**Hand-over after the visit to the pallet hall**

The customer runs its own distribution hall, and its two fitters repair everything in it. It wants driverless, low-profile carriers that drive under a pallet, take it off its station and carry it away. We should plan for 150 a year.

**Loads**
- One Euro pallet (EN 13698-1) or two half pallets, 425 kg in all. Goods measure up to 1240 x 800 mm and stand up to 2.4 m high.
- The centre of gravity may lie 1.5 m above the floor and 100 mm off centre.

**Stations (these exist)**
- Arms hold the pallet by its two outer bottom boards, with its underside 340 mm above the floor.
- The arms' undersides are at 290 mm, and the legs stand 950 mm apart.
- The pallet must rise at least 30 mm clear, within 8 s.

**Driving**
- 2.4 m/s laden, and turning on the spot inside a 1.8 m circle.
- The floor has 4 mm joints and 2.5 % ramps. It is indoors, dusty and scrubbed wet at night.
- Six hours of work per charge. It recharges itself within an hour.

**People**
- Staff walk in the same aisles, so ISO 3691-4 applies.
- A signal lamp must stand at least 1.6 m above the floor.

**Upkeep**
- One fitter with hand tools must be able to change a wheel, the battery or a failed electrical unit on the hall floor.
- A dead machine must be movable by hand, and a raised load must come down without the main battery.
- Empty mass is to stay below 220 kg, for their workshop hoist.

**Our means**
We have the usual shop for handling equipment: machining, sheet work, welding, painting and assembly. Regular suppliers cover castings, forgings, extrusions, plastics by all common routes, rubber, springs, gears, heat treatment, plating and electronics.

## Design

## What the station leaves me

The middle of the machine must pass under 340 mm and its flanks under 290 mm. I take 315 mm over two lifting rails and 265 mm for the deck beside them, which leaves 25 mm at both places.

The rails enter the pallet's fork openings and lift under its cross boards, 100 mm above the pallet's underside. They must travel 340 + 100 − 315 = 125 mm to touch and 30 mm more to clear. The stroke is 160 mm.

Each rail spans 99 to 283 mm from the centre line. The opening spans 72.5 to 300 mm, so the robot may stand 17 mm aside.

## Load cases

- **Weight:** 425 kg plus about 198 kg of robot gives 6.1 kN on the floor.
- **Ramp:** 2.5 % of 6.1 kN plus about 2 % rolling drag is 275 N.
- **Stop:** 623 kg x 1.2 m/s² = 750 N. From 2.4 m/s that takes 2.4² / 2.4 = 2.4 m.
- **Lift:** 4.17 kN of load, with rails and scissors about 4.4 kN.

## Keeping grip and fitting the lift

| Choice | Option | At the limits |
|---|---|---|
| Running gear | Drive wheels fixed at mid-length, four castors | At the foot of a 2.5 % ramp the drive wheels hang 465 x 0.025 / 2 = 5.8 mm in the air |
| | Drive wheels on springs alone | 750 N at a friction of 0.5 needs 1,500 N of spring, three quarters of the empty robot's weight |
| | **Each drive wheel and front castor on a rocking arm** | Grip rises with the load; a small spring helps when empty |
| Lift | Four upright screws | 160 stroke + 85 nut + 30 bearings = 275 mm; there are 261 mm between floor plate and rail |
| | Hydraulic cylinders | An off-centre load needs flow matching, and the fitters get hoses and oil |
| | **A scissor under each rail, one level screw for both** | Closes into the 142 mm between track and rail |

## Bogies and drive

The arms pivot 320 mm ahead of the wheels and swing 2° each way. A 4 mm joint needs 0.6°, and the foot of a 2.5 % ramp 0.9°. A 780 N spring presses on each wheel end. I estimate 1,860 N on the two drive wheels when laden, so a stop needs a friction of 750 / 1,860 = 0.40, and nearer 0.45 because the braking force acts 165 mm below the pivots and eases the tyres.

| Per wheel | Needed | Given |
|---|---|---|
| Ramp torque | 275 / 2 x 0.1 = 14 N m | 27 N m rated |
| Braking torque | 750 / 2 x 0.1 = 38 N m | 70 N m peak; spring brake 3 x 12 = 36 N m, and rolling drag adds 6 N m |
| Motor speed | 229 rpm x 12 = 2,750 rpm | 3,000 rpm |

The wheel runs on two bearings of its own, so the gearbox carries torque only.

**Tipping.** The frame would tip about the arms' pivots. With the load 100 mm forward, (425 x 0.22 + 165 x 0.32) x 9.81, less 2 x 780 x 0.19 = 296 N m from the springs, holds with 1,140 N m. The overturning moment is about 577 N m per m/s², so it tips at 2.0 m/s². Stops use 1.2.

## Scissors, yoke and screw

The arms measure 400 mm between end pins and stand at 15.4° when closed. There the screw must pull 4.4 / tan 15.4° = 16 kN. The 1.27 N m motor, through 32:1 and a 10 mm lead, gives 21.6 kN. The nut is rated 29 kN, and the drive's current is limited to 26 kN for the thrust bearings. With the load 100 mm aside, a 20 mm yoke pin takes at most 11.7 kN, up to 41 mm out: 11,700 x 41 / 785 = 611 N/mm². Its fatigue has to be worked out before release, and may ask for a thicker pin.

One yoke pulls both scissors. Two screws could drift apart. A size 20 profile rail with two blocks keeps the yoke square, and so the rails level. A load 100 mm aside puts an estimated 10 kN on a block rated 17.8 kN.

A bellows closes each scissor in.

## Pieces for 150 robots a year

This volume suits laser-cut flats and single-sided forming tools.

| Family | Material | Process | What it asks of the shape |
|---|---|---|---|
| Floor, walls, bulkheads, ring | S235 | Laser, brake, weld, powder | Few gauges |
| Tracks, pivot lugs, bogie arms, rail beams | S355 | Laser, weld, powder | Flat parts; the pivot lugs are reamed in line after welding |
| Scissor arms and ties | S355 | Laser, sawn bar, plug weld, zinc | Each pair reamed in line |
| Pins, rollers | 42CrMo4 | Turned, hardened, ground | Straight diameters that can be ground |
| Axles | C45 | Turned, broached | Through keyway |
| Bridge, yoke | 7075-T6 | Milled | Doweled guide seats |
| Housings, guide plates | 6061-T6 | Turned or milled | Bearing seats in one chucking |
| Deck, trays, brackets | 5052-H32 | Laser, brake | U shapes that a gooseneck punch can reach |
| Covers, bumper, rail covers | ABS, 3.4 mm | Vacuum formed, routed | 3° draft, 8 mm edges on body and bumper |
| Rail pads | NBR | Die cut | Flat |
| Lamp lenses | PC | Routed | Flat |

Bought parts include gearmotors, ball screw, guide, castors, wheels, bearings, bellows, battery, scanners, cameras and controls.

## Seeing people, and touching them softly

Two scanners at opposite corners cover the full circle, with a 3.1 m field against the 2.4 m stop. At stations their fields are muted, and the outline is held to 0.15 m/s. A bumper on rubber mounts then trips, and the robot stands within 25 mm. On a wet floor it may brake with only (0.2 x 1,320 + 122) / 623 = 0.62 m/s², which from 0.15 m/s would take 31 mm in all. Until full speed is released for a dry floor, the outline is therefore held to 0.10 m/s, and the robot stands within 5 + 5 + 8 = 18 mm, or 21 mm if a corner is pushed sideways. The bumper gives 40 mm lengthwise and 30 mm sideways.

## Cables

Looms run through lined openings in the bulkheads and along a steel duct above each drive wheel. Motor leads have loops at the bogies. Power units lie on a tray in the belly, and controls sit at the front behind splash walls.

## Building it and mending it

Weld and coat the frame. Fit the rear castors, then jack each complete bogie against its spring and pin it. The controls follow. The lift drive is built on the bench and lowered in. The deck's two halves are laid on, and each scissor is lowered through its slot with its rail. Power tray, scanners, cameras, bumper, middle hatch, rail covers, battery, end hatches, body covers and pole come last, in that order.

- **Battery and fuse** come out through the rear hatch, **drives and controls** through the front one, both with the rails down.
- **Contactors and converter** lie under the middle hatch, which needs the rails raised. With the battery out and the lift's brake released, a hex key in the screw's end winds them up by hand.
- **Distribution unit and braking resistor** come out with the power tray, from below; how one fitter raises the robot for that is still to be settled.
- **A wheel** comes out sideways on six screws, once the side door, sill, bumper side and hatch are off.
- **Dead robot:** a standby battery releases the wheel brakes. A second button lets a raised load sink slowly.

## Check against the brief

| Target | Verdict |
|---|---|
| 150 a year | The processes chosen suit it; shop hours are to be added up; not costed |
| 425 kg, 2.4 m/s | Drive and lift met by calculation on a dry floor; the strength of pins and deck is still to be calculated. On a wet floor 1.0 m/s misses the target, and the customer has to be asked whether it will do |
| Goods 1240 x 800 mm, 2.4 m high | Met for a centred load: the longest one clears the pole's tube by 6 mm and its head by 20 mm. If the robot can't stop that exactly under the pallet, which isn't shown, the pole must move back |
| Centre 1.5 m up, 100 mm off | Lengthwise met by calculation, 2.0 against 1.2 m/s²; for curves a speed limit against tipping sideways is yet to be derived |
| Station: 340, 290, 950 mm | Met: 315, 265, 860 mm |
| 30 mm clear in 8 s | Met by calculation: 475 − 440 = 35 mm; 160 / 28 = 5.7 s. The spare 5 mm must cover the sag of tyres, pads and pallet, to be measured |
| 1.8 m turning circle | Met: 1.60 m over the bumper's corners |
| 4 mm joints, 2.5 % ramps | Met by calculation. Down a ramp the spring brakes alone give (720 + 122 − 153) / 623 = 1.1 m/s² and stop in 2.6 m, which leaves 0.5 m of the 3.1 m field for the response |
| Six hours | To be tested; 48 V x 40 Ah allows a mean of 320 W. Full speed laden takes 122 x 2.4 = 293 W at the wheels alone, so I need the customer's share of such driving |
| Recharge in an hour | Met by calculation at the dock: 40 Ah / 53 A = 45 min; the taper at the end of the charge is to be tested. The 25 A cable socket takes longer |
| Dust and wet floors | To be tested; a wet floor may not give the friction of 0.45 that a full stop needs, so there the robot keeps to 1.0 m/s, with its field still at 3.1 m. With all 425 kg on a rear half pallet the drive wheels carry about 1.06 x 623 / 0.5 = 1,320 N. Down a wet ramp with an assumed friction of 0.2 that gives (0.2 x 1,320 + 122 − 153) / 623 = 0.37 m/s² and a stop in 1.4 m. Braking tests down a wet ramp with that load have to confirm the speed before release. The robot can't sense water, so it starts at 1.0 m/s whenever its key is turned to automatic, and goes faster only after someone who finds the floor dry has held the reset button for 3 s. Whoever scrubs has to turn the key off and on first |
| ISO 3691-4 | To be tested, with the stop on a wet floor, the 25 mm under the rails' skirts and the refusal of a lone front half pallet |
| Lamp at 1.6 m | Met: 1.77 m |
| One fitter, hand tools | To be tested; the battery weighs 24 kg, a wheel change also needs a jack, and how to raise the robot for the power tray is still to be settled |
| Dead robot, raised load | To be tested |
| Below 220 kg | Met by calculation: my sum of the parts is about 198 kg, over the 175 kg I aim at; to be weighed |

**Trade-offs**
- A skirt that closed to 2 mm above the deck could crush a finger even at 5 mm/s, so the rail's skirt ends 25 mm above the deck, which leaves the folded bellows more open to knocks. It has no trip edge, and the last 80 mm go at a monitored 5 mm/s with a warning sound. A whole hand under the rails' ends would still be caught, and so would a finger under a pallet, whose boards land on the deck while the rails still have 265 + 100 − 315 = 50 mm to go; against that the lift runs only while the scanners see nobody within reach, which is to be tested at the stations, where their driving fields are muted. If they miss anyone there, rails and deck need trip edges.
- With all 425 kg on a rear half pallet, a floor with a friction of 0.5 allows only about 1.06 m/s². The stop grows to 2.7 m, and down a ramp, with (0.5 x 1,320 + 122 − 153) / 623 = 1.01 m/s², to 2.85 m. The 0.25 m left is 0.1 s at 2.4 m/s, too little for scanner, controller and brakes, so the field must be set longer.
- A single heavy half pallet on the front place has its centre only 20 mm behind the pivots. With that centre 1.5 m up, the rear castors lift at (601 − 296) / 577 = 0.5 m/s², so such a load is not allowed. In automatic the safety controller therefore lets the lift rise only while the rear pallet sensor sees a pallet, and only if that sensor read clear before the robot drove under. With the key at manual the rails also rise without a pallet, for upkeep, and the robot then stands until they are down. That standstill and the check for a clear sensor aren't in the model yet. The sensors can't weigh: of two half pallets with 425 kg in all, the front one may be at most 425 x 100 / 300 = 142 kg heavier, and whoever loads them has to see to that.

design.py (build123d, millimetres) builds the pieces and their assembly, and ends with product, the parts list, where each made piece names the folder of its shop programs. Its other words: bodies: what moves as one, the first standing still; joins: how the copies of a body hold; joints: a tree, each at 0 in the pose drawn; stops: copies that meet at the end of a range; loops: pins that close a linkage; couples: gears, screws, belts and cables; rolls: how it runs on the floor; springs: their two ends; cables: drawn only; order: each copy with the way it comes from, and how far; show: about six seconds of the product at work; along: threaded on before the wire is fixed; slings: cloth or cord fast to two bodies; carries: the load of its use; yearly: how many are made in a year; spec: the ratings, loads, sizes and flows of such a product; drives: what moves each axis; tools: tool points with their payload; tolerances: datums, sizes and fits that matter, by piece. Part 1 of 5:

FILE: design.py
"""Low-profile pallet robot: two driven wheels on bogies, four castors, and two rails on a ball-screw scissor lift.

The front is toward -y. Pieces that come in fours are drawn for the rear right corner (+x, +y).
"""
import functools
import math

from build123d import *


# ---------------------------------------------------------------- stock and standards
THIN, SHEET, DECK_T, PLATE, THICK, HEAVY = 1.9, 3.04, 3.42, 4.76, 6.35, 9.53  # gauges of sheet and plate
BEND_R = {THIN: 2, SHEET: 3.2, PLATE: 5.5}  # inside radius on the brake
CLEAR = {3: 3.4, 4: 4.5, 5: 5.5, 6: 6.6, 8: 9}  # ISO 273 clearance holes
PITCH = {2.5: 0.45, 3: 0.5, 4: 0.7, 5: 0.8, 6: 1, 8: 1.25, 12: 1.75}
TAP_DRILL = {2.5: 2.05, 3: 2.5, 4: 3.3, 5: 4.2, 6: 5, 8: 6.8, 12: 10.2}
LEAD_IN = 0.5  # chamfer at the mouth of a seat
SINK_D, WIDE_SINK_D = 9, 11.2  # countersinks for ISO 10642 M4 and M5
SENSOR_D, SENSOR_L, SWITCH_L = 12, 40, 65  # M12 x 1 barrels of the pallet sensors and of the safety switches
PLUG_D, PLUG_H, PLUG_THREAD, PLUG_LEAD, PLUG_REACH = 15, 20, 7, 13, 28  # the switches' angled plugs, IEC 61076-2-101
WELD_NUTS = {4: (7, 3.5), 5: (9, 4.2), 8: (14, 6.5)}  # DIN 928: across flats, height
SENSOR_NUT, TARGET_NUT = (SENSOR_D, 18, 6), (5, 8, 4.7)  # ISO 4035 and ISO 4032: thread, across flats, height
CABLE_HOLE, LAMP_HOLE, END_WAY = 40, 30, (72, 35)  # cable ways in the walls
SIDE_HOLES, DIAGONAL_HOLE_Z, END_WAYS, LAMP_HOLES = [(280, 218), (-430, 205)], 215, [(80, 234.5)], [(105, 60)]
CABLE_WAYS = [(110, 92, 104, 48), (282, 228, 48, 30)]  # in the bulkheads, to the power tray and to the ducts: x, z, width, height
WAY_R, LINING, LIP = 14, 1.5, 3.5  # their corners, and the rubber that lines them
SWITCH_WAY, SWITCH_WAY_D = (284, 176), 20  # in the bulkheads, to the bumper switches

# ---------------------------------------------------------------- envelope and skin
LENGTH, WIDTH, HEIGHT, STROKE = 1400, 860, 315, 160
SKIN, EDGE_R, SEAM = 3.4, 8, 1  # wall and edge radius of the formed covers, gap between two
SKIN_PLAY = 0.1  # a formed wall may come this much thicker; fittings on the end covers allow for it
DRAFT = 3  # the upright walls lean in
CORNER = 45  # plan chamfer of bumper and body
TOOL_RUN, NOTCH_RUN = 30, 12  # the covers' shapes and notches run on this far past their trim lines
TRIM_R = 4  # inside corners that the router leaves

BUMPER_Z, BUMPER_KNEE, BUMPER_TOP = 25, 62, 92
BUMPER_SLOPE_X, BUMPER_SLOPE_Y = 35, 45  # run of the sloping top at the sides and at the ends
BUMPER_END_X, BUMPER_SIDE_Y, BUMPER_BEVEL = 110, 140, 8  # where a corner stops, and its bevel there
BUMPER_FOOT, BUMPER_RAMP, BUMPER_HEM = 130, 20, 31  # the lower edge rises this far from each corner
BUMPER_MID_KNEE, BUMPER_MID_LEDGE = 56, 72
BUMPER_MID_END, BUMPER_MID_SIDE = (685, 664, 648), (419, 403, 389)  # face, top of the slope, step
LAMP_Z, LED_PITCH, LED_HOLE, LENS_T, LENS_H, BOARD_T = 42, 14, 11, 5, 21, 1.6
LENS_SCREW = 2.5
BOARD_HOLE, BOARD_R, BOARD_RIM = 3.2, 2, 2  # the lamp boards are BOARD_RIM longer than their lenses
CORNER_LENS, CORNER_LEDS, CORNER_LAMP_SCREWS = 52, 3, (-23, 23)
STRIP_LENS, STRIP_LEDS, STRIP_PITCH, STRIP_LAMP_SCREWS = 190, 9, 20, (-91, 10, 91)

BODY_X, BODY_Y, BODY_Z, DECK_Z = 402, 657, 140, 265
FACET_Z, FACET_X, FACET_Y = 200, 205, 548  # the slanted corner: its tip, and where it meets the top edges
PANEL_X, PANEL_SET, PANEL_BEVEL = 120, 6, 9
DOOR_Y, DOOR_SET, DOOR_BEVEL = 140, 9, 12
RECESS_Z, RECESS_TOP_X, RECESS_FOOT_X = 184, 188, 206  # camera recess in each end
DOOR_NOTCH_Z, DOOR_NOTCH_TOP, DOOR_NOTCH_FOOT = 168, 92, 124
DECK_X, DECK_Y, DECK_CUT_X, DECK_CUT_Y = 354, 598, 212, 520
HATCH_X, HATCH_Y = 143, 238  # the hatch over the lift lies between the bellows
END_HATCH_X, END_HATCH_FLARE = 106, [(108, 290), (136, 410), (184, 535), (184, DECK_Y)]  # those over battery and controls clear the lowered rails
STOP_UP, STOP_HOLE, STOP_PLATE_HOLE, STOP_PLATE_T = 49, 16.27, 28.5, 1.5  # stop button, up the facet from its tip; its hole is a 41/64 drill's
STOP_PLATE_W, STOP_PLATE_CHIN, STOP_PLATE_TOP, STOP_PLATE_TIP, STOP_PLATE_R = 102, 22, 19, 40, 10
SPOT_Z, SPOT_D, SPOT_L, SPOT_HOLE, SPOT_DIP = 236, 32, 48, 35, 5
CONTROL_Z, CONTROL_HOLE, CONTROL_XS = 220, 22.5, (-76, -20, 16, 52, 92)  # key, wheel release, lift release, reset, socket
WELL_D, WELL_DEEP, WELL_WALL, WELL_FLANGE, WELL_PITCH = 44, 28, 3, (66, 5), 57  # sinks the key behind the bumper's whole travel
CAMERA_X, CAMERA_Z, CAMERA_SLOT, CAMERA_SIZE, CAMERA_PITCH = 112, 158, (84, 12), (90, 25, 30), 45
CAMERA_PANEL_X, CAMERA_PANEL_Y, CAMERA_PANEL_TOP, CAMERA_PANEL_BACK = 215, 638, 192, 212
SILL_X, SILL_Y, SILL_TOP, SILL_BACK = 384, 134, 174, 200
CAMERA_PANEL_SCREWS, SILL_SCREWS = [(-170, 202), (0, 202), (170, 202)], [(-90, 190), (90, 190)]
FRONT_PORTS, FRONT_PORT_D = [(-172, 168), (172, 168)], 10  # round holes beside the front cameras
CONTACT_X, CONTACT_Z, CONTACT_SIZE, CONTACT_PITCH, CONTACT_THREAD = 202, 118, (112, 36, 12), 70, 7.5
INSULATOR_SIZE, INSULATOR_SCREWS = (124, 88, 6), [(-40, -36), (40, -36), (40, 34)]
LUG_WINDOW, LUG_T, LUG_REACH, LUG_H = (44, 18), 2, 12, 16  # the cable's lug bolts straight to the copper
SCANNER_X, SCANNER_Y, SCANNER_R, SCANNER_BACK = 348, 584, 45, 55
SCANNER_FOOT, SCANNER_NECK, SCANNER_TOP, SCANNER_SCREW_Z = 98, 142, 186, 164
SCANNER_EAR_SCREWS, SCANNER_WALL_SCREWS = (18, 38), (-22, 22)

RAIL_Z, RAIL_TOP, RAIL_FLOOR, RAIL_CHAMFER, RAIL_EDGE_R = 267, 311, 305, 10, 6
RAIL_TRIM = DECK_Z + 25  # with the rails down, a finger still has room under their skirts
RAIL_HALF = [(284, 400), (274, 535), (188, 535), (140, 410), (112, 290), (98, 140)]
RAIL_RECESS = [(150, 100), (300, 100), (300, 268), (166, 268)]  # takes a half pallet's cross board
END_PAD = [(162, 326), (260, 326), (253, 482), (204, 482)]
MID_PAD = [(128, -52), (150, -70), (260, -70), (260, 70), (150, 70), (128, 52)]
PAD_R, PAD_PLAY = 5, 1
RAIL_SCREWS = [(x, y) for x in (184, 256) for y in (-184, 184)]

POLE_X, POLE_Y, POLE_D, POLE_WALL, POLE_TOP = 206, 628, 12, 1.5, 1752
POLE_LEAN = 1.5  # backward, so that its head stands 20 clear of the longest load
POLE_SEAT, POLE_SEAT_D, POLE_BORE, POLE_THREAD = 25, 12.1, 6, 12
FOOT_D, FOOT_NECK, FOOT_H, FOOT_STUD, FOOT_RELIEF = 22, 16, 40, 24, 4.15
SOCKET_H, SOCKET_SPIGOT, SOCKET_PROUD = 18, 16, 1  # the foot seats on steel, clear of the cover
HEAD_D, HEAD_NECK, HEAD_H, HEAD_CROWN, HEAD_TAP = 52, 18, 84, 8, 14

# ---------------------------------------------------------------- wheels, all sizes
WHEEL_D, WHEEL_W, WHEEL_X, TREAD = 200, 50, 312, 12
AXLE_Z = WHEEL_D / 2
CASTOR_X, CASTOR_Y, CASTOR_D, CASTOR_W, CASTOR_H, CASTOR_TRAIL = 270, 465, 100, 50, 128, 38
CASTOR_PLATE, CASTOR_HOLES, CASTOR_RACE, CASTOR_HUB, CASTOR_SHEET, CASTOR_BOLT = (100, 85, 6), (80, 60), (72, 10), 54, 5, 12
# Every stop brakes with 1.2 m/s2, by the drives' monitored ramp or by the spring brakes (2 x 3 N m x 12 on 620 kg). From 2.4 m/s that takes 2.4 m, and a scanner field of 3.1 m.
# With 425 kg centred the tyres need a friction of 0.45 for it, and empty 0.21. With all of it on a rear half pallet a floor of 0.5 passes only 1.06, and the field allows for that.
BOGIE_X, BOGIE_TOP, BOGIE_CREST, BOGIE_BELLY, PIVOT_Y, PIVOT_Z = 250, 157, 30, 170, -320, 165
CASTOR_PAD = (CASTOR_PLATE[0] + 4, CASTOR_PLATE[1] + 3)
BOGIE_SWING = 2  # a 4 mm step takes 0.6 degrees, and the foot of a 2.5 % ramp 0.9; on the buffers the bumper is still 11 off the floor
BOSS_D, BOSS_L, BOSS_PLAY, PIVOT_RIM, PIVOT_LUG_H = 36, 82, 0.5, 22, 70
# A spring of 23.7 N/mm presses each bogie's wheel end down with 780 N, which puts 350 N more on its tyre; 620 to 940 N over the swing
SPRING_AT, SPRING_D, SPRING_WIRE, SPRING_COILS, SPRING_FREE, SPRING_L = (283, -130), 36, 5, 9, 108, 75
SPRING_SEAT_W, SPIGOT_D, SPIGOT_H = 38, 24, 10
HOUSING_FLANGE_D, HOUSING_FLANGE_T, HOUSING_SPIGOT, HOUSING_D, HOUSING_LIP = 114, 9, 72, 72, 3
WHEEL_BEARING = (35, 55, 10)  # 6907
BEARING_IN, BEARING_OUT = 16, 50  # the two bearings, from the gearbox's face
BEARING_FLOAT = 0.3  # takes up the scatter of the bogie arm's plate
RING_SHOULDER, RING_BORE = 41, 49  # what may touch the inner and the outer ring
AXLE_START, AXLE_FLANGE_AT, AXLE_FLANGE_D, AXLE_FLANGE_T, AXLE_PILOT, AXLE_PILOT_H = 11, 65, 80, 10, 40, 5
AXLE_BORE, AXLE_KEY, AXLE_KEY_AT, AXLE_KEYWAY = 20, (6, 25), 26, 12.8  # DIN 6885
AXLE_GROOVE = (33, 1.6)  # DIN 471, 35
WHEEL_PCD, WHEEL_WEB = 60, 8
WHEEL_MOTOR = dict(size=80, flange=82, pitch=68, screw=8, pilot=60, nose=4, gear=95, motor=95, brake=30, encoder=20, shaft=19, ratio=12)

# ---------------------------------------------------------------- lift, all sizes
SCISSOR_X, TRACK_W, TRACK_Z, TRACK_TOP = 206, 80, 153, 196
TRACK_GAP, TRACK_NOTCH = 58, 8  # each track is open over the wheel's gearbox, and drains there
ARM_L, ARM_END_R, ARM_MID_R, TIE_AT, TIE_D, PLUG_WELD = 400, 17, 23, 125, 16, 2
ROLLER_D, ROLLER_W, WIDE_ROLLER_W, ROLLER_BUSH_L = 36, 22, 45.8, 20
PIN_D, PIN_FIT, PIN_HOLE, PIN_CLEAR, PIN_END = 20, 0.04, 20.3, 24, 2  # f7 pins in the bushes
SLOT_W, CLIP_PLAY = 21, 0.8  # room for the scatter of welding, round a rolling pin and between two circlips
PIN_GROOVE = (19, 1.3)  # DIN 471, 20
BUSH_D, BUSH_FLANGE, BUSH_WALL, ARM_BUSH_L, LONG_BUSH_L, ARM_PLAY = 23, 30, 1.5, 11.5, 21.5, 0.4
BUSH_ROOT, BUSH_SINK = 1.2, 1.5  # the bend under a wrapped bush's flange, and the chamfer that clears it and leads the bush in
BEAM_T = THICK  # a Euro pallet's end cross boards (EN 13698-1) lie on the rail plate's tips, beyond its webs
BEAM_Z = RAIL_FLOOR - SKIN - BEAM_T
BEAM_HALF = [(270, 400), (262, 492), (196, 492), (146, 395), (146, 90), (126, 56)]
BEAM_WEB_Y, BEAM_WEB_Z, BEAM_LOBE_Y, BEAM_LOBE_Z, BEAM_LOBE_R = 390, 270, 222, 258, 10
BELLOWS, BELLOWS_R, FOLDS, FOLD, FOLD_WALL, COLLAR_T = (92, 788), 6, 10, 11, 3, 0.8  # its opening; 220 of cloth for 190 with the rails raised
LOW_Z, HIGH_Z = TRACK_Z + ROLLER_D / 2, BEAM_Z - ROLLER_D / 2
ARM_ANGLE = math.degrees(math.asin((HIGH_Z - LOW_Z) / ARM_L))
PIN_Y = math.sqrt(ARM_L**2 - (HIGH_Z - LOW_Z) ** 2) / 2
TRAVEL = 2 * PIN_Y - math.sqrt(ARM_L**2 - (HIGH_Z - LOW_Z + STROKE) ** 2)
TRACK_IN = TRACK_W / 2 - PLATE
OUTER_FACE = TRACK_IN - ARM_PLAY - BUSH_WALL  # outer faces of the two pairs of arms
INNER_FACE = OUTER_FACE - ARM_BUSH_L - ARM_PLAY
BAR_X, BAR_T, BAR_H, BRIDGE_T = SCISSOR_X - TRACK_W / 2 - 1, 60, 64, 50  # yoke and bridge
BAR_PIN_L, BAR_PIN_SEAT, BAR_PIN_LEAD, BAR_PIN_GROOVE, BAR_GROOVE_R, PULLER_TAP = 144, 60, 5, (16, 10), 2, 14
BAR_SET_X, SET_SCREW_L, DOG_POINT = 126, 20, (5.5, 4)  # ISO 4028 M8
SCREW_D, SCREW_LEAD, SCREW_L, SCREW_JOURNAL, SCREW_END, SCREW_KEY = 25, 10, 430, (20, 44), (17, 28), (5, 22)
WIND_SOCKET = (10, 10)  # for a hex key of ISO 2936: with the battery out and the lift's brake released, nine turns of 4 N m raise the empty rails
NUT_D, NUT_L, NUT_FLANGE, NUT_PCD, NUT_ANGLES = 40, 85, (62, 48, 12), 51, (0, 45, 135, 180, 225, 315)
THRUST_BEARING, THRUST_BORE, CAP_D, CAP_T, CAP_SPIGOT = (20, 47, 15), 40, 88, 14, 4
LOCK_NUT, NUT_TAP, FLAG_TAP = (32, 10), 16, 14
LIFT_MOTOR = dict(size=60, flange=64, pitch=50, screw=6, pilot=40, nose=3, gear=85, motor=95, brake=30, encoder=20, shaft=14, ratio=32)
# The guide holds the yoke square to the bridge, and so the rails level. 425 kg that lie 100 to one side put 10 kN on each block at most, and no moment on the nut
GUIDE_RAIL, GUIDE_WAIST, GUIDE_PITCH, GUIDE_SINK, GUIDE_H = (20, 340, 17.5), 14.6, 60, (6, 9.5, 8.5), 30  # profile rail, size 20
BLOCK, BLOCK_L, BLOCK_HOLES, BLOCK_TAP, BLOCK_YS = (44, 50.5, 25.4), 77.5, (32, 36), 6, (-12, -162)  # its two blocks, from the yoke's middle
GUIDE_W, GUIDE_T, GUIDE_L, CARRIAGE_ENDS, RAIL_GROOVE, BLOCK_GROOVE, GROOVE_PLAY = 160, 12.7, 438, (-192, 28), 3, 2, 0.1
GUIDE_SCREW_PITCH, GUIDE_TAP, DOWEL, DOWEL_PITCH, DOWEL_SEAT, DOWEL_ZONE = (90, 26), 20, (10, 30), 136, 19, 0.02
CARRIAGE_Z = LOW_Z + BAR_H / 2
GUIDE_Z = CARRIAGE_Z + GUIDE_T - BLOCK_GROOVE + GUIDE_H - RAIL_GROOVE

# ---------------------------------------------------------------- frame, all sizes
WALL_X, WALL_Y, WALL_CUT, END_WALL_X = 345, 574, 78, 266.5
ARCH_Z = 98  # castors and bumper pass under the side walls
WHEEL_WAY, WHEEL_HATCH_SCREWS, PIN_WAY = 108, [(-122, 207), (122, 207)], 44  # wheels and pins come out through the side walls
WHEEL_GUARD = 88  # half the width of the hatch's tongue, which covers the wheel's core
DUCT_X, DUCT_Z, DUCT_TOP, DUCT_PLAY, TIE_SLOT, TIE_PITCH = 254, 215, 246, 3, (10, 4), 90  # 4 over the tyre with the bogie on its buffer
BULKHEAD_Y, BULKHEAD_FLANGE, BULKHEAD_NOTCH, BULKHEAD_WINDOW = PIN_Y + BAR_T / 2, 40, (48, 122), (110, 188, 76, 90)
RING_TOP = DECK_Z - DECK_T
RING_Z, COVER_TOP = RING_TOP - PLATE, RING_TOP + SKIN
RING_OUT = [(376, DOOR_Y - 34), (366, DOOR_Y - 26), (366, DOOR_Y), (376, DOOR_Y + 10), (376, 543), (210, 642), (PANEL_X + 18, 642), (PANEL_X, 624), (PANEL_X - 10, 634)]  # notched for the covers' bevels, and for a key
RING_IN = [(312, 495), (252, 555)]
CARRIER_Z, CARRIER_X, CARRIER_Y, CARRIER_CUT, CARRIER_END = BUMPER_TOP - SKIN - PLATE, 389, 648, 30, 112
CARRIER_MID, CARRIER_NECK = (379, 633), 374  # under the middle pieces, and where it passes a corner's bevel
# Where the scanners' fields are muted, at docks and stations, the safety controller holds every point of the outline to 0.15 m/s (10 deg/s in a spot turn).
# The bumper trips after 5 (8 if a corner is pushed sideways), 50 ms take 7.5 and braking 9.4: 22 to 25 in all, which shears the mounts by half at most, against 180 N
# Until full speed is released for a dry floor the outline is held to 0.10 m/s (7 deg/s): 50 ms then take 5 and braking with 0.62 m/s2 takes 8, 18 to 21 in all
BUMPER_TRAVEL, SIDE_TRAVEL, SIDE_GAP = 40, 30, 20
SIDE_NOTCH_Y = (100, 108)  # the bumper's side is cut back along the wheel hatch
POST_D, POST_GAP, POST_TAP, POST_HEAD_HOLE = 16, 6, 15, 12  # trodden on, the bumper lands on eight posts; their screws' heads pass the shell, and bear on the carrier
MOUNT_D, MOUNT_H, BUFFER_D, BUFFER_H, BUFFER_STUD = 20, 50, 30, 15, 10
FLOOR_TOP, FLOOR_X, FLOOR_Y, FLOOR_WINDOW = CARRIER_Z - MOUNT_H, 172, 200, (250, 190)
FLOOR_Z, BAY_Y = FLOOR_TOP - PLATE, 408
TAB_W, TAB_END = 26, 15
BATTERY, BATTERY_STOP, HANDLE_Y, HANDLE_WELL, HANDLE_D = (200, 280, 200), (160, 20), 60, (110, 66, 50), 16
BATTERY_PAD = (40, 40, 7)  # foam of 10, drawn as the strap squeezes it
SHELF_X, SHELF_WINDOW, STRAP_X, STRAP_Y, STRAP_W = 215, (284, 322, 72, 150), 128, BAY_Y + HANDLE_Y, 40
SIDE_MOUNT, END_MOUNT = (378, 290), (150, 630)
SIDE_POST, END_POST = (SIDE_MOUNT[0], 225), (200, 624)
LANDING_ROOT, LANDING_X, LANDING_Y = 280, 395, 654  # the plates that the posts land on
SPLASH_YS, SPLASH_TOP, SPLASH_FOOT, SPLASH_WAY_Z, SPLASH_PITCH = (229, 564), 250, 150, 212, 150  # walls between the front castors and the controls
HOIST_SPOT = (155, 586)  # M8 for eye bolts of DIN 580, under the end hatches
FUSE_AT, FUSE_Z = (156, 518), 175  # right under the rear hatch
SHELL_SCREWS = [(SIDE_MOUNT[0], 175), (SIDE_MOUNT[0], 470), (290, END_MOUNT[1])]
END_MID_SCREW, SIDE_MID_SCREW = (70, 624), (372, 122)
# Each switch looks down on a screw in a puck on the carrier's tongue, and opens when it moves aside or down; lifted, the puck meets the switch's tab, not its face
SWITCH_SPOT, SWITCH_SINK, PUCK_D, PUCK_T, TARGET_L, TONGUE_W, TONGUE_PLAY = (325, 165), 0.3, 28, 8, 20, 30, 3
BUFFERS = [(BOGIE_X + HEAVY / 2, -490), (SCISSOR_X + TRACK_W / 2 + BUFFER_D / 2 + 1, -10)]
BUFFER_ZS = [BOGIE_TOP + abs(y - PIVOT_Y) * math.tan(math.radians(BOGIE_SWING)) for _, y in BUFFERS]
SPRING_Z = TRACK_TOP - THICK - SPRING_L
COVER_SCREWS = [(366, 185), (366, 350), (366, 505), (160, 618)]
PANEL_SCREW, DOOR_SCREW = (80, 616), (366, 95)
FLANGE_ROW = BULKHEAD_Y + 28
RING_DECK_SCREWS, FLANGE_DECK_SCREWS = [(328, 110), (328, 420), (202, 584)], [(125, FLANGE_ROW)]
END_HATCH_SCREWS, PALLET_SENSOR = [(88, FLANGE_ROW), (120, 584)], (62, FLANGE_ROW)
LIMIT_X, LIMIT_Z, LIMIT_GAP, LIMIT_SLOT = 120, 120, 2, (28.5, 12.5)  # the end switches sense a steel screw head under the yoke, and can be set 8 each way
LIMIT_YS = (PIN_Y - TRAVEL - 1.5, PIN_Y + 1.5)  # its edge crosses them 5 before each end; from there the drive creeps onto the stop with its current cut back
SPEAKER_AT, ANTENNA_AT, SPEAKER, ANTENNA = (404, 200), (-330, 205), (90, 60, 34), (80, 24, 12)
SPOT_SCREWS, SPOT_PIVOT_Y, SPOT_PIVOT_Z = (-7, 7), 612, SPOT_Z + 3
EAR, EAR_T = 8, 3.5  # electrical units: the ears for their screws stand this far beyond the case
POWER_TRAY, POWER_TRAY_SCREWS = (478, 440), [(x, y) for x in (-160, 0, 160) for y in (-210, 210)]
TRAY_TOP, TRAY_NOTCH = 146, (48, 44)  # its sides keep the wheels' spray out, and are notched for the gearboxes
CONTROL_TRAY, FLOOR_SCREW_X = (340, 284), 161
CONTROL_TRAY_SCREWS = [(side * FLOOR_SCREW_X, y) for side in (-1, 1) for y in (-130, -10)]
SOCKET, SOCKET_PITCH, BOOT, LUG_Z = (11, 11, 5), 16, (16, 18), 9
DRIVE, CONVERTER, RESISTOR = (120, 34, 110), (90, 124, 40), (100, 34, 20)
CONTACTOR, FUSE, DISTRIBUTOR = (46, 46, 53), (52, 30, 36), (128, 72, 53)
COMPUTER, SAFETY, ROUTER, GYRO = (136, 55, 110), (112, 90, 70), (120, 34, 90), (36, 36, 14)
STANDBY, STANDBY_AT = (100, 50, 60), (-146, 370)
SOCKETS = {  # columns and rows
    "drive": (4, 2), "converter": (3, 2), "distributor": (3, 1), "contactor": (1, 1), "resistor": (1, 1), "computer": (5, 2), "safety": (6, 4), "router": (3, 2), "standby": (2, 1)}
BATTERY_PLUGS = {"plus": (76, 28), "minus": (-76, 28), "charger": (48, 20), "auxiliary": (20, 18), "management": (-20, 18), "wake": (-48, 18)}  # x and width
POWER_UNITS = {  # size, turn and places on the tray; converter and contactors stand under the open strips beside the lift's guide
    "converter": (CONVERTER, -90, [(-140, -108)]), "resistor": (RESISTOR, 180, [(-132, 180)]),
    "contactor": (CONTACTOR, 180, [(112, -76), (112, -136)]), "distributor": (DISTRIBUTOR, 180, [(-100, 112)])}
CONTROL_UNITS = {  # all but the gyro are plugged and unscrewed from above through the front hatch, with the rails down; the drives are the right wheel's, the left wheel's and the lift's
    "drive": (DRIVE, 90, [(51, 66), (-88, 66), (-51, 66)]), "computer": (COMPUTER, 0, [(-76, -114)]), "safety": (SAFETY, 0, [(88, -84)]),
    "router": (ROUTER, 90, [(88, 66)]), "gyro": (GYRO, 180, [(0, 118)])}
SHELF_UNITS = {"fuse": (FUSE, 90, [FUSE_AT])}
FLOOR_UNITS = {"standby": (STANDBY, 90, [STANDBY_AT])}
LAMP_PLUGS = {"supply": (-39, -30), "line": (28, -30), "outputs": (8, 11, 30)}  # on the driver board; the outputs' count, pitch and y
LAMP_BOARD, LAMP_BOARD_AT, LAMP_BOARD_HOLES, STANDOFF_D, STANDOFF_H = (110, 76), (-85, -45), (100, 66), 4.2, 12

MIN = (Align.CENTER, Align.CENTER, Align.MIN)
MAX = (Align.CENTER, Align.CENTER, Align.MAX)
SIDES = (1, -1)  # right (+x), left
HALF_TURNS = (Location(), Rot(0, 0, 180))
DIAGONAL = (WALL_X + WALL_Y - WALL_CUT) / math.sqrt(2)  # outer face of the frame's cut corners
SCANNER_REACH = (SCANNER_X + SCANNER_Y) / math.sqrt(2) - DIAGONAL


# ---------------------------------------------------------------- shared shapes
def at(origin, z=(0, 0, 1), x=None):
    return Location(Plane(origin, x_dir=x, z_dir=z))


def lean(point, heading, rise=DRAFT):
    """The plane through point that faces toward heading, tipped up by rise; its x is level."""
    h, r = math.radians(heading), math.radians(rise)
    return Plane(point, x_dir=(-math.sin(h), math.cos(h), 0), z_dir=(math.cos(h) * math.cos(r), math.sin(h) * math.cos(r), math.sin(r)))


def through(a, b, c):
    """The plane through three points that faces upward."""
    normal = (Vector(b) - Vector(a)).cross(Vector(c) - Vector(a))
    return Plane(a, x_dir=Vector(0, 0, 1).cross(normal * normal.Z), z_dir=normal * normal.Z)


def up_wall(wall, z):
    """A leaning wall's plane, moved up along itself to the height z."""
    return Plane(wall.origin + wall.y_dir * ((z - wall.origin.Z) / wall.y_dir.Z), x_dir=wall.x_dir, z_dir=wall.z_dir)


def both_ends(half):
    return [(x, -y) for x, y in half[::-1]] + list(half)


def four_corners(points):
    return [(sx * x, sy * y) for sx, sy in ((1, 1), (-1, 1), (-1, -1), (1, -1)) for x, y in (points if sx == sy else points[::-1])]


def both_sides(points):
    return [(side * x, y) for side in SIDES for x, y in points]


def mirrored_y(points):
    return [(x, -y) for x, y in points]


def outline(points, radius=0):
    """A polygon, whichever way round its points run, with rounded corners."""
    turning = sum(a[0] * b[1] - b[0] * a[1] for a, b in zip(points, [*points[1:], points[0]]))
    with BuildSketch() as shape:
        Polygon(*(points if turning > 0 else points[::-1]), align=None)
        if radius:
            fillet(shape.vertices(), radius)
    return shape.sketch


def beside(path, distance):
    """The points of a line that runs at distance to the left of path."""
    ways = [(Vector(b) - Vector(a)).normalized() for a, b in zip(path, path[1:])]
    lefts = [Vector(-w.Y, w.X) for w in ways]
    shifts = [(a + b) / (1 + a.dot(b)) for a, b in zip([lefts[0], *lefts], [*lefts, lefts[-1]])]
    return [(p[0] + s.X * distance, p[1] + s.Y * distance) for p, s in zip(path, shifts)]


def bent(path, thickness, radius=None):
    """Section of a bent sheet that lies to the left of path, with this inside radius."""
    radius, other = radius or BEND_R[thickness], beside(path, thickness)
    with BuildSketch() as section:
        add(outline([*path, *other[::-1]]))
        for k in range(1, len(path) - 1):
            left_turn = (Vector(path[k]) - Vector(path[k - 1])).cross(Vector(path[k + 1]) - Vector(path[k])).Z > 0
            for corner, outside in ((path[k], left_turn), (other[k], not left_turn)):
                fillet(section.vertices().sort_by_distance((*corner, 0))[0], radius + thickness * outside)
    return section.sketch


def faceted(planes, radius, inset=0):
    """The solid behind all planes with its edges rounded, or the one that lies inset within it."""
    with BuildPart() as block:
        Box(2 * LENGTH, 2 * LENGTH, 2 * LENGTH)
        for plane in planes:
            split(bisect_by=plane.offset(-radius), keep=Keep.BOTTOM)
        offset(amount=radius - inset, kind=Kind.ARC)
    return block.part


def ring(bore, outside, length, edge=0):
    with BuildPart() as piece:
        Cylinder(outside / 2, length, align=MIN)
        Hole(bore / 2)
        if edge:
            chamfer(piece.edges().filter_by(GeomType.CIRCLE), edge)
    return piece.part


def turned(profile):
    """A solid of revolution about z from (diameter, z) points."""
    with BuildPart() as piece:
        with BuildSketch(Plane.XZ):
            add(outline([(d / 2, z) for d, z in profile]))
        revolve(axis=Axis.Z)
    return piece.part


def blind_hole(d, depth, core=None, core_depth=None):
    """The room of a hole that goes down from z = 0 and ends in a drill's point; a thread has its core hole below it."""
    core, core_depth = core or d, core_depth or depth
    step = [(d, -depth), (core, -depth)] if core != d else []
    return turned([(0, 0), (d, 0), *step, *[(core, -core_depth)] * (core == d or core_depth > depth), (0, -core_depth - core / 2 / math.tan(math.radians(59)))])


def mouth(d, size=LEAD_IN):
    """The lead-in of a bore that goes down from z = 0."""
    return turned([(0, 0), (d + 2 * size, 0), (d, -size), (0, -size)])


def bush_housing(outside, length):
    """A sleeve for flanged bushes."""
    end = [(BUSH_D, BUSH_SINK), (BUSH_D + 2 * BUSH_SINK, 0), (outside - 2 * LEAD_IN, 0), (outside, LEAD_IN)]
    return turned(end + [(d, length - z) for d, z in end[::-1]])


def tapped(d, depth):
    return blind_hole(d, depth, TAP_DRILL[d], depth + 2 * PITCH[d])


def notch(top, foot, height):
    """A trapezium that stands on a cover's lower edge and runs on below it, from its half widths."""
    run = foot + (foot - top) * NOTCH_RUN / height
    return [(run, -NOTCH_RUN), (top, height), (-top, height), (-run, -NOTCH_RUN)]


def ear_holes(size, centre=(0, 0), turn=0):
    ear = Vector(size[0] / 2 + EAR / 2 + 1, 0).rotate(Axis.Z, turn)
    return [(centre[0] + side * ear.X, centre[1] + side * ear.Y) for side in SIDES]


def unit_holes(units):
    return [hole for size, turn, centres in units.values() for centre in centres for hole in ear_holes(size, centre, turn)]


def grid(pitch, centre=(0, 0)):
    return [(centre[0] + x * pitch[0] / 2, centre[1] + y * pitch[1] / 2) for x in SIDES for y in SIDES]


def row(count, pitch):
    return [((k - (count - 1) / 2) * pitch, 0) for k in range(count)]


# ---------------------------------------------------------------- upper covers
BODY_SIDE, BODY_END = lean((BODY_X, 0, BODY_Z), 0), lean((0, BODY_Y, BODY_Z), 90)
END_PANEL = lean((0, BODY_Y - PANEL_SET, BODY_Z), 90)
LEAN_TOP, LEAN_TIP = ((z - BODY_Z) * math.tan(math.radians(DRAFT)) for z in (COVER_TOP, FACET_Z))
FACET_TIP = (BODY_X - CORNER - LEAN_TIP * math.tan(math.radians(22.5)), BODY_Y - LEAN_TIP, FACET_Z)
FACET = through(FACET_TIP, (FACET_X, BODY_Y - LEAN_TOP, COVER_TOP), (BODY_X - LEAN_TOP, FACET_Y, COVER_TOP))
STOP_SEAT = Plane(FACET.from_local_coords((0, STOP_UP, 0)), x_dir=FACET.x_dir, z_dir=FACET.z_dir)
DECK_CORNER = [(DECK_X, DECK_CUT_Y), (DECK_CUT_X, DECK_Y)]
COVER_TRIM = beside([(DECK_X, 0), *DECK_CORNER, (0, DECK_Y)], -SEAM)
DOOR_FACE = lean((BODY_X - DOOR_SET, 0, BODY_Z), 0)
CAMERA_NOTCH, DOOR_NOTCH = notch(RECESS_TOP_X, RECESS_FOOT_X, RECESS_Z - BODY_Z), notch(DOOR_NOTCH_TOP, DOOR_NOTCH_FOOT, DOOR_NOTCH_Z - BODY_Z)
PANEL_PATH = [(up_wall(END_PANEL, BODY_Z).origin.Y, BODY_Z), (BODY_Y - PANEL_SET - LEAN_TOP, COVER_TOP), (DECK_Y + SEAM, COVER_TOP)]
DOOR_PATH = [(BODY_X - DOOR_SET + 1, BODY_Z - 1 / math.tan(math.radians(DRAFT))), (BODY_X - DOOR_SET - LEAN_TOP, COVER_TOP), (DECK_X + SEAM, COVER_TOP)]


@functools.cache
def corner_cover_form(inset=0):
    return faceted([
        BODY_SIDE, BODY_END, lean((BODY_X - CORNER, BODY_Y, BODY_Z), 45), FACET, Plane.XY.offset(COVER_TOP),
        lean((PANEL_X + PANEL_BEVEL, BODY_Y, BODY_Z), 135), lean((BODY_X, DOOR_Y + DOOR_BEVEL, BODY_Z), -45),
        lean((PANEL_X - TOOL_RUN, 0, BODY_Z), 180), lean((0, DOOR_Y - TOOL_RUN, BODY_Z), 270), Plane((0, 0, BODY_Z - TOOL_RUN), z_dir=(0, 0, -1)),
    ], EDGE_R, inset)


@functools.cache
def make_corner_cover():
    with BuildPart() as cover:
        add(corner_cover_form())
        add(corner_cover_form(SKIN), mode=Mode.SUBTRACT)
        with Locations((PANEL_X, DOOR_Y, BODY_Z)):
            Box(WIDTH, LENGTH, HEIGHT, align=Align.MIN, mode=Mode.INTERSECT)
        with BuildSketch():  # opening for the deck
            add(outline([(0, 0), *COVER_TRIM], TRIM_R))
        extrude(amount=HEIGHT, mode=Mode.SUBTRACT)
        with BuildSketch(BODY_END):  # its share of the camera recess
            add(outline(CAMERA_NOTCH, TRIM_R))
        extrude(amount=TOOL_RUN, both=True, mode=Mode.SUBTRACT)
        with Locations(STOP_SEAT):
            Cylinder(STOP_HOLE / 2, 4 * SKIN, mode=Mode.SUBTRACT)
        with Locations([(x, y, COVER_TOP) for x, y in COVER_SCREWS]):
            CounterSinkHole(CLEAR[4] / 2, SINK_D / 2, depth=2 * SKIN, counter_sink_angle=90)
    return cover.part


def make_pole_corner_cover():
    with BuildPart() as cover:
        add(make_corner_cover())
        with Locations((POLE_X, POLE_Y, COVER_TOP)):
            Hole((SOCKET_SPIGOT + 1) / 2, depth=2 * SKIN)
    return cover.part


def make_mirrored_corner_cover():
    with BuildPart() as cover:
        add(make_corner_cover())
        mirror(about=Plane.YZ, mode=Mode.REPLACE)
    return cover.part


def end_panel(holes):
    with BuildPart() as panel:
        with BuildSketch(Plane.YZ):
            add(bent(PANEL_PATH, SKIN, EDGE_R - SKIN))
        extrude(amount=PANEL_X - SEAM, both=True)
        split(bisect_by=Plane.XY.offset(RECESS_Z))
        for x, z, d in holes:
            with Locations(Location(up_wall(END_PANEL, z)) * Pos(-x, 0)):
                Cylinder(d / 2, 4 * SKIN, mode=Mode.SUBTRACT)
        with Locations([(side * PANEL_SCREW[0], PANEL_SCREW[1], COVER_TOP) for side in SIDES]):
            CounterSinkHole(CLEAR[4] / 2, SINK_D / 2, depth=2 * SKIN, counter_sink_angle=90)
    return panel.part


def make_front_panel():
    return end_panel([(0, SPOT_Z, SPOT_HOLE)])


def make_rear_panel():
    """22 mm panel holes of IEC 60947-5-1, and the mouth of the key's well."""
    well = [(CONTROL_XS[0], CONTROL_Z, WELL_D), *[(CONTROL_XS[0] + x, CONTROL_Z, CLEAR[3]) for x, _ in row(2, WELL_PITCH)]]
    return end_panel(well + [(x, CONTROL_Z, CONTROL_HOLE) for x in CONTROL_XS[1:]])


def make_key_well():
    """z = 0 is the rear panel's inner face."""
    (flange, thickness), seat, outside = WELL_FLANGE, SKIN - WELL_DEEP, WELL_D + 2 * WELL_WALL
    with BuildPart() as well:
        add(turned([(WELL_D + 2 * LEAD_IN, 0), (flange, 0), (flange, -thickness), (outside, -thickness), (outside, seat - WELL_WALL + 1), (outside - 2, seat - WELL_WALL),
                    (CONTROL_HOLE, seat - WELL_WALL), (CONTROL_HOLE, seat), (WELL_D, seat), (WELL_D, -LEAD_IN)]))
        with Locations(row(2, WELL_PITCH)):
            Hole(3 / 2)
    return well.part


def make_side_door():
    with BuildPart() as door:
        with BuildSketch(Plane.XZ):
            add(bent(DOOR_PATH, SKIN, EDGE_R - SKIN))
        extrude(amount=DOOR_Y - SEAM, both=True)
        split(bisect_by=Plane.XY.offset(BODY_Z))
        with BuildSketch(DOOR_FACE):
            add(outline(DOOR_NOTCH, TRIM_R))
        extrude(amount=TOOL_RUN, both=True, mode=Mode.SUBTRACT)
        with Locations([(DOOR_SCREW[0], side * DOOR_SCREW[1], COVER_TOP) for side in SIDES]):
            CounterSinkHole(CLEAR[4] / 2, SINK_D / 2, depth=2 * SKIN, counter_sink_angle=90)
    return door.part


def make_stop_plate():
    with BuildPart() as plate:
        with BuildSketch():
            add(outline([(-STOP_PLATE_W / 2, STOP_PLATE_TOP), (-STOP_PLATE_CHIN / 2, -STOP_PLATE_TIP), (STOP_PLATE_CHIN / 2, -STOP_PLATE_TIP), (STOP_PLATE_W / 2, STOP_PLATE_TOP)], STOP_PLATE_R))
            Circle(STOP_PLATE_HOLE / 2, mode=Mode.SUBTRACT)
        extrude(amount=STOP_PLATE_T)
    return plate.part


DECK_SCREWS, HATCH_SCREWS = four_corners(RING_DECK_SCREWS + FLANGE_DECK_SCREWS), four_corners(END_HATCH_SCREWS)
HATCH_EAR = (END_HATCH_X + SEAM, BULKHEAD_Y + BULKHEAD_FLANGE)
END_HATCH = [(END_HATCH_X, HATCH_Y + SEAM), (END_HATCH_X, HATCH_EAR[1] + SEAM), *END_HATCH_FLARE]
PALLET_SENSORS = [(side * PALLET_SENSOR[0], side * PALLET_SENSOR[1]) for side in SIDES]


def deck_plate(points, screws, sensors=(), slot=None):
    with BuildPart() as deck:
        with BuildSketch():
            add(outline(points, 4))
            for spot in sensors:
                with Locations(spot):
                    Circle(SENSOR_D / 2 + 1, mode=Mode.SUBTRACT)
            if slot:
                with Locations((SCISSOR_X, 0)):
                    RectangleRounded(*slot, 4, mode=Mode.SUBTRACT)
        extrude(amount=DECK_T)
        with Locations([(x, y, DECK_T) for x, y in screws]):
            CounterSinkHole(CLEAR[4] / 2, SINK_D / 2, counter_sink_angle=90)
    return deck.part


def make_deck_half():
    """Its scissor stands in the slot, and the bellows on it all round."""
    half = [(HATCH_X + SEAM, HATCH_EAR[1] + SEAM), *[(x + SEAM, y) for x, y in END_HATCH[1:]], *DECK_CORNER[::-1]]
    return deck_plate(half + mirrored_y(half[::-1]), both_ends(RING_DECK_SCREWS), slot=(BELLOWS[0], 2 * BEAM_LOBE_Y + 12))


def make_deck_hatch():
    """Over the lift's screw and the contactors; it lifts off with the rails raised, by their motor or by hand."""
    return deck_plate(four_corners([(HATCH_X, HATCH_EAR[1]), HATCH_EAR, (HATCH_EAR[0], HATCH_Y)]), four_corners(FLANGE_DECK_SCREWS))


def make_end_hatch():
    """With the rails down, the rear one opens on battery and main fuse, the front one on drives and controls."""
    return deck_plate(END_HATCH + [(-x, y) for x, y in END_HATCH[::-1]], both_sides(END_HATCH_SCREWS), [PALLET_SENSOR])


def camera_panel(xs, ports=()):
    """A trough on the end wall: its outer leg is the recessed panel, and the cameras stand in it."""
    with BuildPart() as panel:
        with BuildSketch(Plane.YZ):
            add(bent([(WALL_Y, CAMERA_PANEL_BACK), (WALL_Y, BODY_Z), (CAMERA_PANEL_Y, BODY_Z), (CAMERA_PANEL_Y, CAMERA_PANEL_TOP)], THIN))
        extrude(amount=CAMERA_PANEL_X, both=True)
        with BuildSketch(Plane.XZ.offset(-CAMERA_PANEL_Y)):
            with Locations([(x, CAMERA_Z) for x in xs]):
                SlotOverall(*CAMERA_SLOT)
            for spot in ports:
                with Locations(spot):
                    Circle(FRONT_PORT_D / 2)
        extrude(amount=THIN, mode=Mode.SUBTRACT)
        with BuildSketch(Plane.XZ.offset(-WALL_Y)):
            with Locations(CAMERA_PANEL_SCREWS):
                Circle(CLEAR[5] / 2)
        extrude(amount=-THIN, mode=Mode.SUBTRACT)
        with Locations([(x + side * CAMERA_PITCH / 2, CAMERA_Y, BODY_Z) for x in xs for side in SIDES]):
            Cylinder(CLEAR[4] / 2, 2 * THIN, mode=Mode.SUBTRACT)
    return panel.part


CAMERA_Y = CAMERA_PANEL_Y - THIN - BEND_R[THIN] - CAMERA_SIZE[1] / 2


def make_front_camera_panel():
    return camera_panel((-CAMERA_X, CAMERA_X), FRONT_PORTS)


def make_rear_camera_panel():
    return camera_panel((0,))


def make_door_sill():
    back = WALL_X + THIN
    with BuildPart() as sill:
        with BuildSketch(Plane.XZ):
            add(bent([(back, SILL_BACK), (back, BODY_Z), (SILL_X, BODY_Z), (SILL_X, SILL_TOP)], THIN))
        extrude(amount=SILL_Y, both=True)
        with BuildSketch(Plane.YZ.offset(back)):
            with Locations(SILL_SCREWS):
                Circle(CLEAR[5] / 2)
        extrude(amount=THIN, mode=Mode.SUBTRACT)
    return sill.part


def make_wheel_hatch():
    """With side door, sill, the bumper's side and this off, and a jack under the bulkhead's end, the wheel comes out on its six screws."""
    with BuildPart() as hatch:
        with BuildSketch():
            half = [(WHEEL_GUARD, FLOOR_Z), (WHEEL_GUARD, ARCH_Z), (SILL_Y, ARCH_Z), (SILL_Y, AXLE_Z + WHEEL_WAY + 10)]
            add(outline(half + [(-y, z) for y, z in half[::-1]], 6))
            with Locations(SILL_SCREWS + WHEEL_HATCH_SCREWS):
                Circle(CLEAR[5] / 2, mode=Mode.SUBTRACT)
        extrude(amount=THIN)
    return hatch.part


# ---------------------------------------------------------------- bumper
CORNER_FACE = lean((WIDTH / 2 - CORNER / 2, LENGTH / 2 - CORNER / 2, BUMPER_Z), 45)
CORNER_LAMP = up_wall(CORNER_FACE, LAMP_Z)
STRIP_LAMP = up_wall(lean((0, BUMPER_MID_END[0], BUMPER_Z), 90), LAMP_Z)
GAP_X, GAP_Y = WALL_X + SIDE_GAP, WALL_Y + BUMPER_TRAVEL
CARRIER_IN = [(GAP_X, 0), (GAP_X, GAP_Y - WALL_CUT - SIDE_GAP), (WALL_X - WALL_CUT, GAP_Y), (0, GAP_Y)]
SIDE_NOTCH = both_ends([(WALL_X + THIN + SIDE_TRAVEL, SIDE_NOTCH_Y[0]), (GAP_X - NOTCH_RUN, SIDE_NOTCH_Y[1])])
TONGUE_X, POST_L = SWITCH_SPOT[0] - TONGUE_W / 2, MOUNT_H - POST_GAP


def bevel(face, end, size):
    """The plane that takes size off the edge between two faces."""
    normal = face.z_dir + end.z_dir
    reach = face.z_dir.dot(face.origin) + end.z_dir.dot(end.origin) - size
    return Plane(normal * (reach / normal.length**2), z_dir=normal)


@functools.cache
def bumper_corner_form(inset=0):
    walls = [lean((WIDTH / 2, 0, BUMPER_Z), 0), CORNER_FACE, lean((0, LENGTH / 2, BUMPER_Z), 90)]
    runs = (BUMPER_SLOPE_X, (BUMPER_SLOPE_X + BUMPER_SLOPE_Y) / 2 + 8, BUMPER_SLOPE_Y)
    slopes = [lean(up_wall(wall, BUMPER_KNEE).origin, heading, math.degrees(math.atan2(run - 2, BUMPER_TOP - BUMPER_KNEE))) for wall, heading, run in zip(walls, (0, 45, 90), runs)]
    side_end, end_end = lean((0, BUMPER_SIDE_Y, 0), 270, 0), lean((BUMPER_END_X, 0, 0), 180, 0)
    return faceted([
        *walls, *slopes, Plane.XY.offset(BUMPER_TOP),
        *(bevel(face, end, BUMPER_BEVEL) for end, k in ((side_end, 0), (end_end, 2)) for face in (walls[k], slopes[k])),
        lean((BUMPER_END_X - TOOL_RUN, 0, BUMPER_Z), 180), lean((0, BUMPER_SIDE_Y - TOOL_RUN, BUMPER_Z), 270), Plane((0, 0, BUMPER_Z - TOOL_RUN), z_dir=(0, 0, -1)),
    ], EDGE_R, inset)


@functools.cache
def make_bumper_corner():
    with BuildPart() as shell:
        add(bumper_corner_form())
        add(bumper_corner_form(SKIN), mode=Mode.SUBTRACT)
        with Locations((BUMPER_END_X, BUMPER_SIDE_Y, BUMPER_Z)):
            Box(WIDTH, LENGTH, HEIGHT, align=Align.MIN, mode=Mode.INTERSECT)
        with BuildSketch():
            add(outline([(0, 0), *CARRIER_IN], TRIM_R))
        extrude(amount=HEIGHT, mode=Mode.SUBTRACT)
        for plane, foot in ((Plane.XZ, WIDTH / 2 - BUMPER_FOOT), (Plane.YZ, LENGTH / 2 - BUMPER_FOOT)):  # the raised edge on each side of the foot
            with BuildSketch(plane):
                add(outline([(0, BUMPER_Z), (foot, BUMPER_Z), (foot - BUMPER_RAMP, BUMPER_HEM), (0, BUMPER_HEM)]))
            extrude(amount=LENGTH, both=True, mode=Mode.SUBTRACT)
        for d, spots in ((CLEAR[5], SHELL_SCREWS), (CLEAR[6], (SIDE_MOUNT, END_MOUNT)), (POST_HEAD_HOLE, (SIDE_POST, END_POST))):
            with Locations([(x, y, BUMPER_TOP) for x, y in spots]):
                Hole(d / 2, depth=2 * SKIN)
        for d, spots in ((LED_HOLE, row(CORNER_LEDS, LED_PITCH)), (CLEAR[3], [(x, 0) for x in CORNER_LAMP_SCREWS])):
            with Locations([Location(CORNER_LAMP) * Pos(spot) for spot in spots]):
                Cylinder(d / 2, 4 * SKIN, mode=Mode.SUBTRACT)
    return shell.part


def make_mirrored_bumper_corner():
    with BuildPart() as shell:
        add(make_bumper_corner())
        mirror(about=Plane.YZ, mode=Mode.REPLACE)
    return shell.part

def bumper_mid_path(sizes, inner):
    """Outer line of a middle piece, (outward, z): face, slope, ledge, step and top."""
    face, slope, step = sizes
    tip = math.tan(math.radians(DRAFT))
    return [(face + TOOL_RUN * tip, BUMPER_Z - TOOL_RUN), (face - (BUMPER_MID_KNEE - BUMPER_Z) * tip, BUMPER_MID_KNEE), (slope, BUMPER_MID_LEDGE),
            (step, BUMPER_MID_LEDGE), (step - (BUMPER_TOP - BUMPER_MID_LEDGE) * tip, BUMPER_TOP), (inner, BUMPER_TOP)]


END_MID_PATH, SIDE_MID_PATH = bumper_mid_path(BUMPER_MID_END, GAP_Y), bumper_mid_path(BUMPER_MID_SIDE, GAP_X)


def make_bumper_end():
    with BuildPart() as shell:
        with BuildSketch(Plane.YZ):
            add(bent(END_MID_PATH, SKIN, EDGE_R - SKIN))
        extrude(amount=BUMPER_END_X - SEAM, both=True)
        split(bisect_by=Plane.XY.offset(BUMPER_HEM))
        with Locations([(side * END_MID_SCREW[0], END_MID_SCREW[1], BUMPER_TOP) for side in SIDES]):
            Hole(CLEAR[5] / 2, depth=2 * SKIN)
        for d, spots in ((LED_HOLE, row(STRIP_LEDS, STRIP_PITCH)), (CLEAR[3], [(x, 0) for x in STRIP_LAMP_SCREWS])):
            with Locations([Location(STRIP_LAMP) * Pos(spot) for spot in spots]):
                Cylinder(d / 2, 4 * SKIN, mode=Mode.SUBTRACT)
    return shell.part


def make_bumper_side():
    with BuildPart() as shell:
        with BuildSketch(Plane.XZ):
            add(bent(SIDE_MID_PATH, SKIN, EDGE_R - SKIN))
        extrude(amount=BUMPER_SIDE_Y - SEAM, both=True)
        split(bisect_by=Plane.XY.offset(BUMPER_HEM))
        with BuildSketch():
            add(outline(SIDE_NOTCH, TRIM_R))
        extrude(amount=HEIGHT, mode=Mode.SUBTRACT)
        with Locations([(SIDE_MID_SCREW[0], side * SIDE_MID_SCREW[1], BUMPER_TOP) for side in SIDES]):
            Hole(CLEAR[5] / 2, depth=2 * SKIN)
    return shell.part


def make_bumper_carrier():
    """A U that stops short of the wheels; the bumper's sides link the two. Its tongues reach under the side walls to the switches."""
    (mid_x, mid_y), run = CARRIER_MID, CARRIER_X - CARRIER_NECK
    near, far = (SWITCH_SPOT[1] - side * TONGUE_W / 2 for side in SIDES)
    inner = [(GAP_X, CARRIER_END), (GAP_X, near), (TONGUE_X, near), (TONGUE_X, far), (GAP_X, far), *CARRIER_IN[1:3]]
    rim = [(mid_x, CARRIER_END), (mid_x, BUMPER_SIDE_Y - 8), (CARRIER_NECK, BUMPER_SIDE_Y), (CARRIER_X, BUMPER_SIDE_Y + run), (CARRIER_X, CARRIER_Y - CARRIER_CUT),
           (CARRIER_X - CARRIER_CUT, CARRIER_Y), (BUMPER_END_X + run, CARRIER_Y), (BUMPER_END_X + 2, mid_y)]
    with BuildPart() as carrier:
        with BuildSketch():
            add(outline([*rim, *[(-x, y) for x, y in rim[::-1]], *[(-x, y) for x, y in inner], *inner[::-1]], 3))
            for d, spots in ((4, [*SHELL_SCREWS, END_MID_SCREW, SIDE_MID_SCREW]), (CLEAR[6], [SIDE_MOUNT, END_MOUNT, SIDE_POST, END_POST]), (CLEAR[5], [SWITCH_SPOT])):
                with Locations(both_sides(spots)):
                    Circle(d / 2, mode=Mode.SUBTRACT)
        extrude(amount=PLATE)
    return carrier.part


def make_bumper_post():
    with BuildPart() as post:
        Cylinder(POST_D / 2, POST_L, align=MAX)
        add(tapped(6, POST_TAP), mode=Mode.SUBTRACT)
    return post.part


def make_target_puck():
    with BuildPart() as puck:
        Cylinder(PUCK_D / 2, PUCK_T, align=MIN)
        with Locations((0, 0, PUCK_T)):
            CounterSinkHole(CLEAR[5] / 2, WIDE_SINK_D / 2, counter_sink_angle=90)
    return puck.part


def lamp_plate(length, thickness, screws, hole):
    with BuildPart() as plate:
        with BuildSketch():
            RectangleRounded(length, LENS_H, BOARD_R)
            with Locations([(x, 0) for x in screws]):
                Circle(hole / 2, mode=Mode.SUBTRACT)
        extrude(amount=thickness)
    return plate.part


def make_corner_lens():
    return lamp_plate(CORNER_LENS, LENS_T, CORNER_LAMP_SCREWS, LENS_SCREW)


def make_strip_lens():
    return lamp_plate(STRIP_LENS, LENS_T, STRIP_LAMP_SCREWS, LENS_SCREW)


def make_corner_lamp_board():
    return lamp_plate(CORNER_LENS + BOARD_RIM, BOARD_T, CORNER_LAMP_SCREWS, BOARD_HOLE)


def make_strip_lamp_board():
    return lamp_plate(STRIP_LENS + BOARD_RIM, BOARD_T, STRIP_LAMP_SCREWS, BOARD_HOLE)


def make_lamp_driver_board():
    with BuildPart() as board:
        with BuildSketch():
            RectangleRounded(*LAMP_BOARD, BOARD_R)
            with Locations(grid(LAMP_BOARD_HOLES)):
                Circle(BOARD_HOLE / 2, mode=Mode.SUBTRACT)
        extrude(amount=BOARD_T)
    return board.part


# ---------------------------------------------------------------- rails
@functools.cache
def rail_form():
    """The cover's inner face."""
    plan, planes = both_ends(RAIL_HALF[:1]) + RAIL_HALF[1:] + mirrored_y(RAIL_HALF[:0:-1]), []
    for a, b in zip(plan, [*plan[1:], plan[0]]):
        heading = math.degrees(math.atan2(a[0] - b[0], b[1] - a[1]))
        wall = lean((*a, RAIL_Z), heading)
        planes += [wall, lean(up_wall(wall, RAIL_TOP - RAIL_CHAMFER).origin, heading, 45)]
    hollows = [(RAIL_RECESS, 0), (mirrored_y(RAIL_RECESS), 0), (END_PAD, PAD_PLAY), (mirrored_y(END_PAD), PAD_PLAY), (MID_PAD, PAD_PLAY)]
    with BuildPart() as rail:
        add(faceted([*planes, Plane.XY.offset(RAIL_TOP), Plane((0, 0, RAIL_Z - TOOL_RUN), z_dir=(0, 0, -1))], RAIL_EDGE_R, SKIN))
        for points, play in hollows:  # two recesses and three pad seats, with flanks of 45 degrees
            for rise in (0, RAIL_CHAMFER):
                with BuildSketch(Plane.XY.offset(RAIL_FLOOR - SKIN + rise)):
                    add(outline(points))
                    offset(amount=play + rise + SKIN * math.tan(math.radians(22.5)), kind=Kind.INTERSECTION)
            loft(ruled=True, mode=Mode.SUBTRACT)
    return rail.part


def make_rail_cover():
    with BuildPart() as cover:
        add(rail_form())
        offset(amount=SKIN, kind=Kind.ARC)
        add(rail_form(), mode=Mode.SUBTRACT)
        split(bisect_by=Plane.XY.offset(RAIL_TRIM))
        with Locations([(x, y, RAIL_FLOOR) for x, y in RAIL_SCREWS]):
            CounterSinkHole(CLEAR[4] / 2, SINK_D / 2, depth=2 * SKIN, counter_sink_angle=90)
    return cover.part


def pad(points):
    with BuildPart() as piece:
        with BuildSketch():
            add(outline(points, PAD_R))
        extrude(amount=HEIGHT - RAIL_FLOOR)
    return piece.part


def make_end_pad():
    return pad(END_PAD)


def make_middle_pad():
    return pad(MID_PAD)


def make_rail_plate():
    with BuildPart() as plate:
        with BuildSketch():
            add(outline(BEAM_HALF + mirrored_y(BEAM_HALF[::-1]), 4))
            with Locations(RAIL_SCREWS):
                Circle(4 / 2, mode=Mode.SUBTRACT)
        extrude(amount=BEAM_T)
    return plate.part


def pin_ways(z, hole=PIN_HOLE, overrun=0):
    """A web's hole for the fixed pin, and its slot for the one that rolls."""
    with BuildSketch() as ways:
        with Locations((-PIN_Y, z)):
            Circle(hole / 2)
        with Locations((PIN_Y - TRAVEL / 2, z)):
            SlotOverall(TRAVEL + PIN_HOLE + 2 * overrun, SLOT_W)
    return ways.sketch
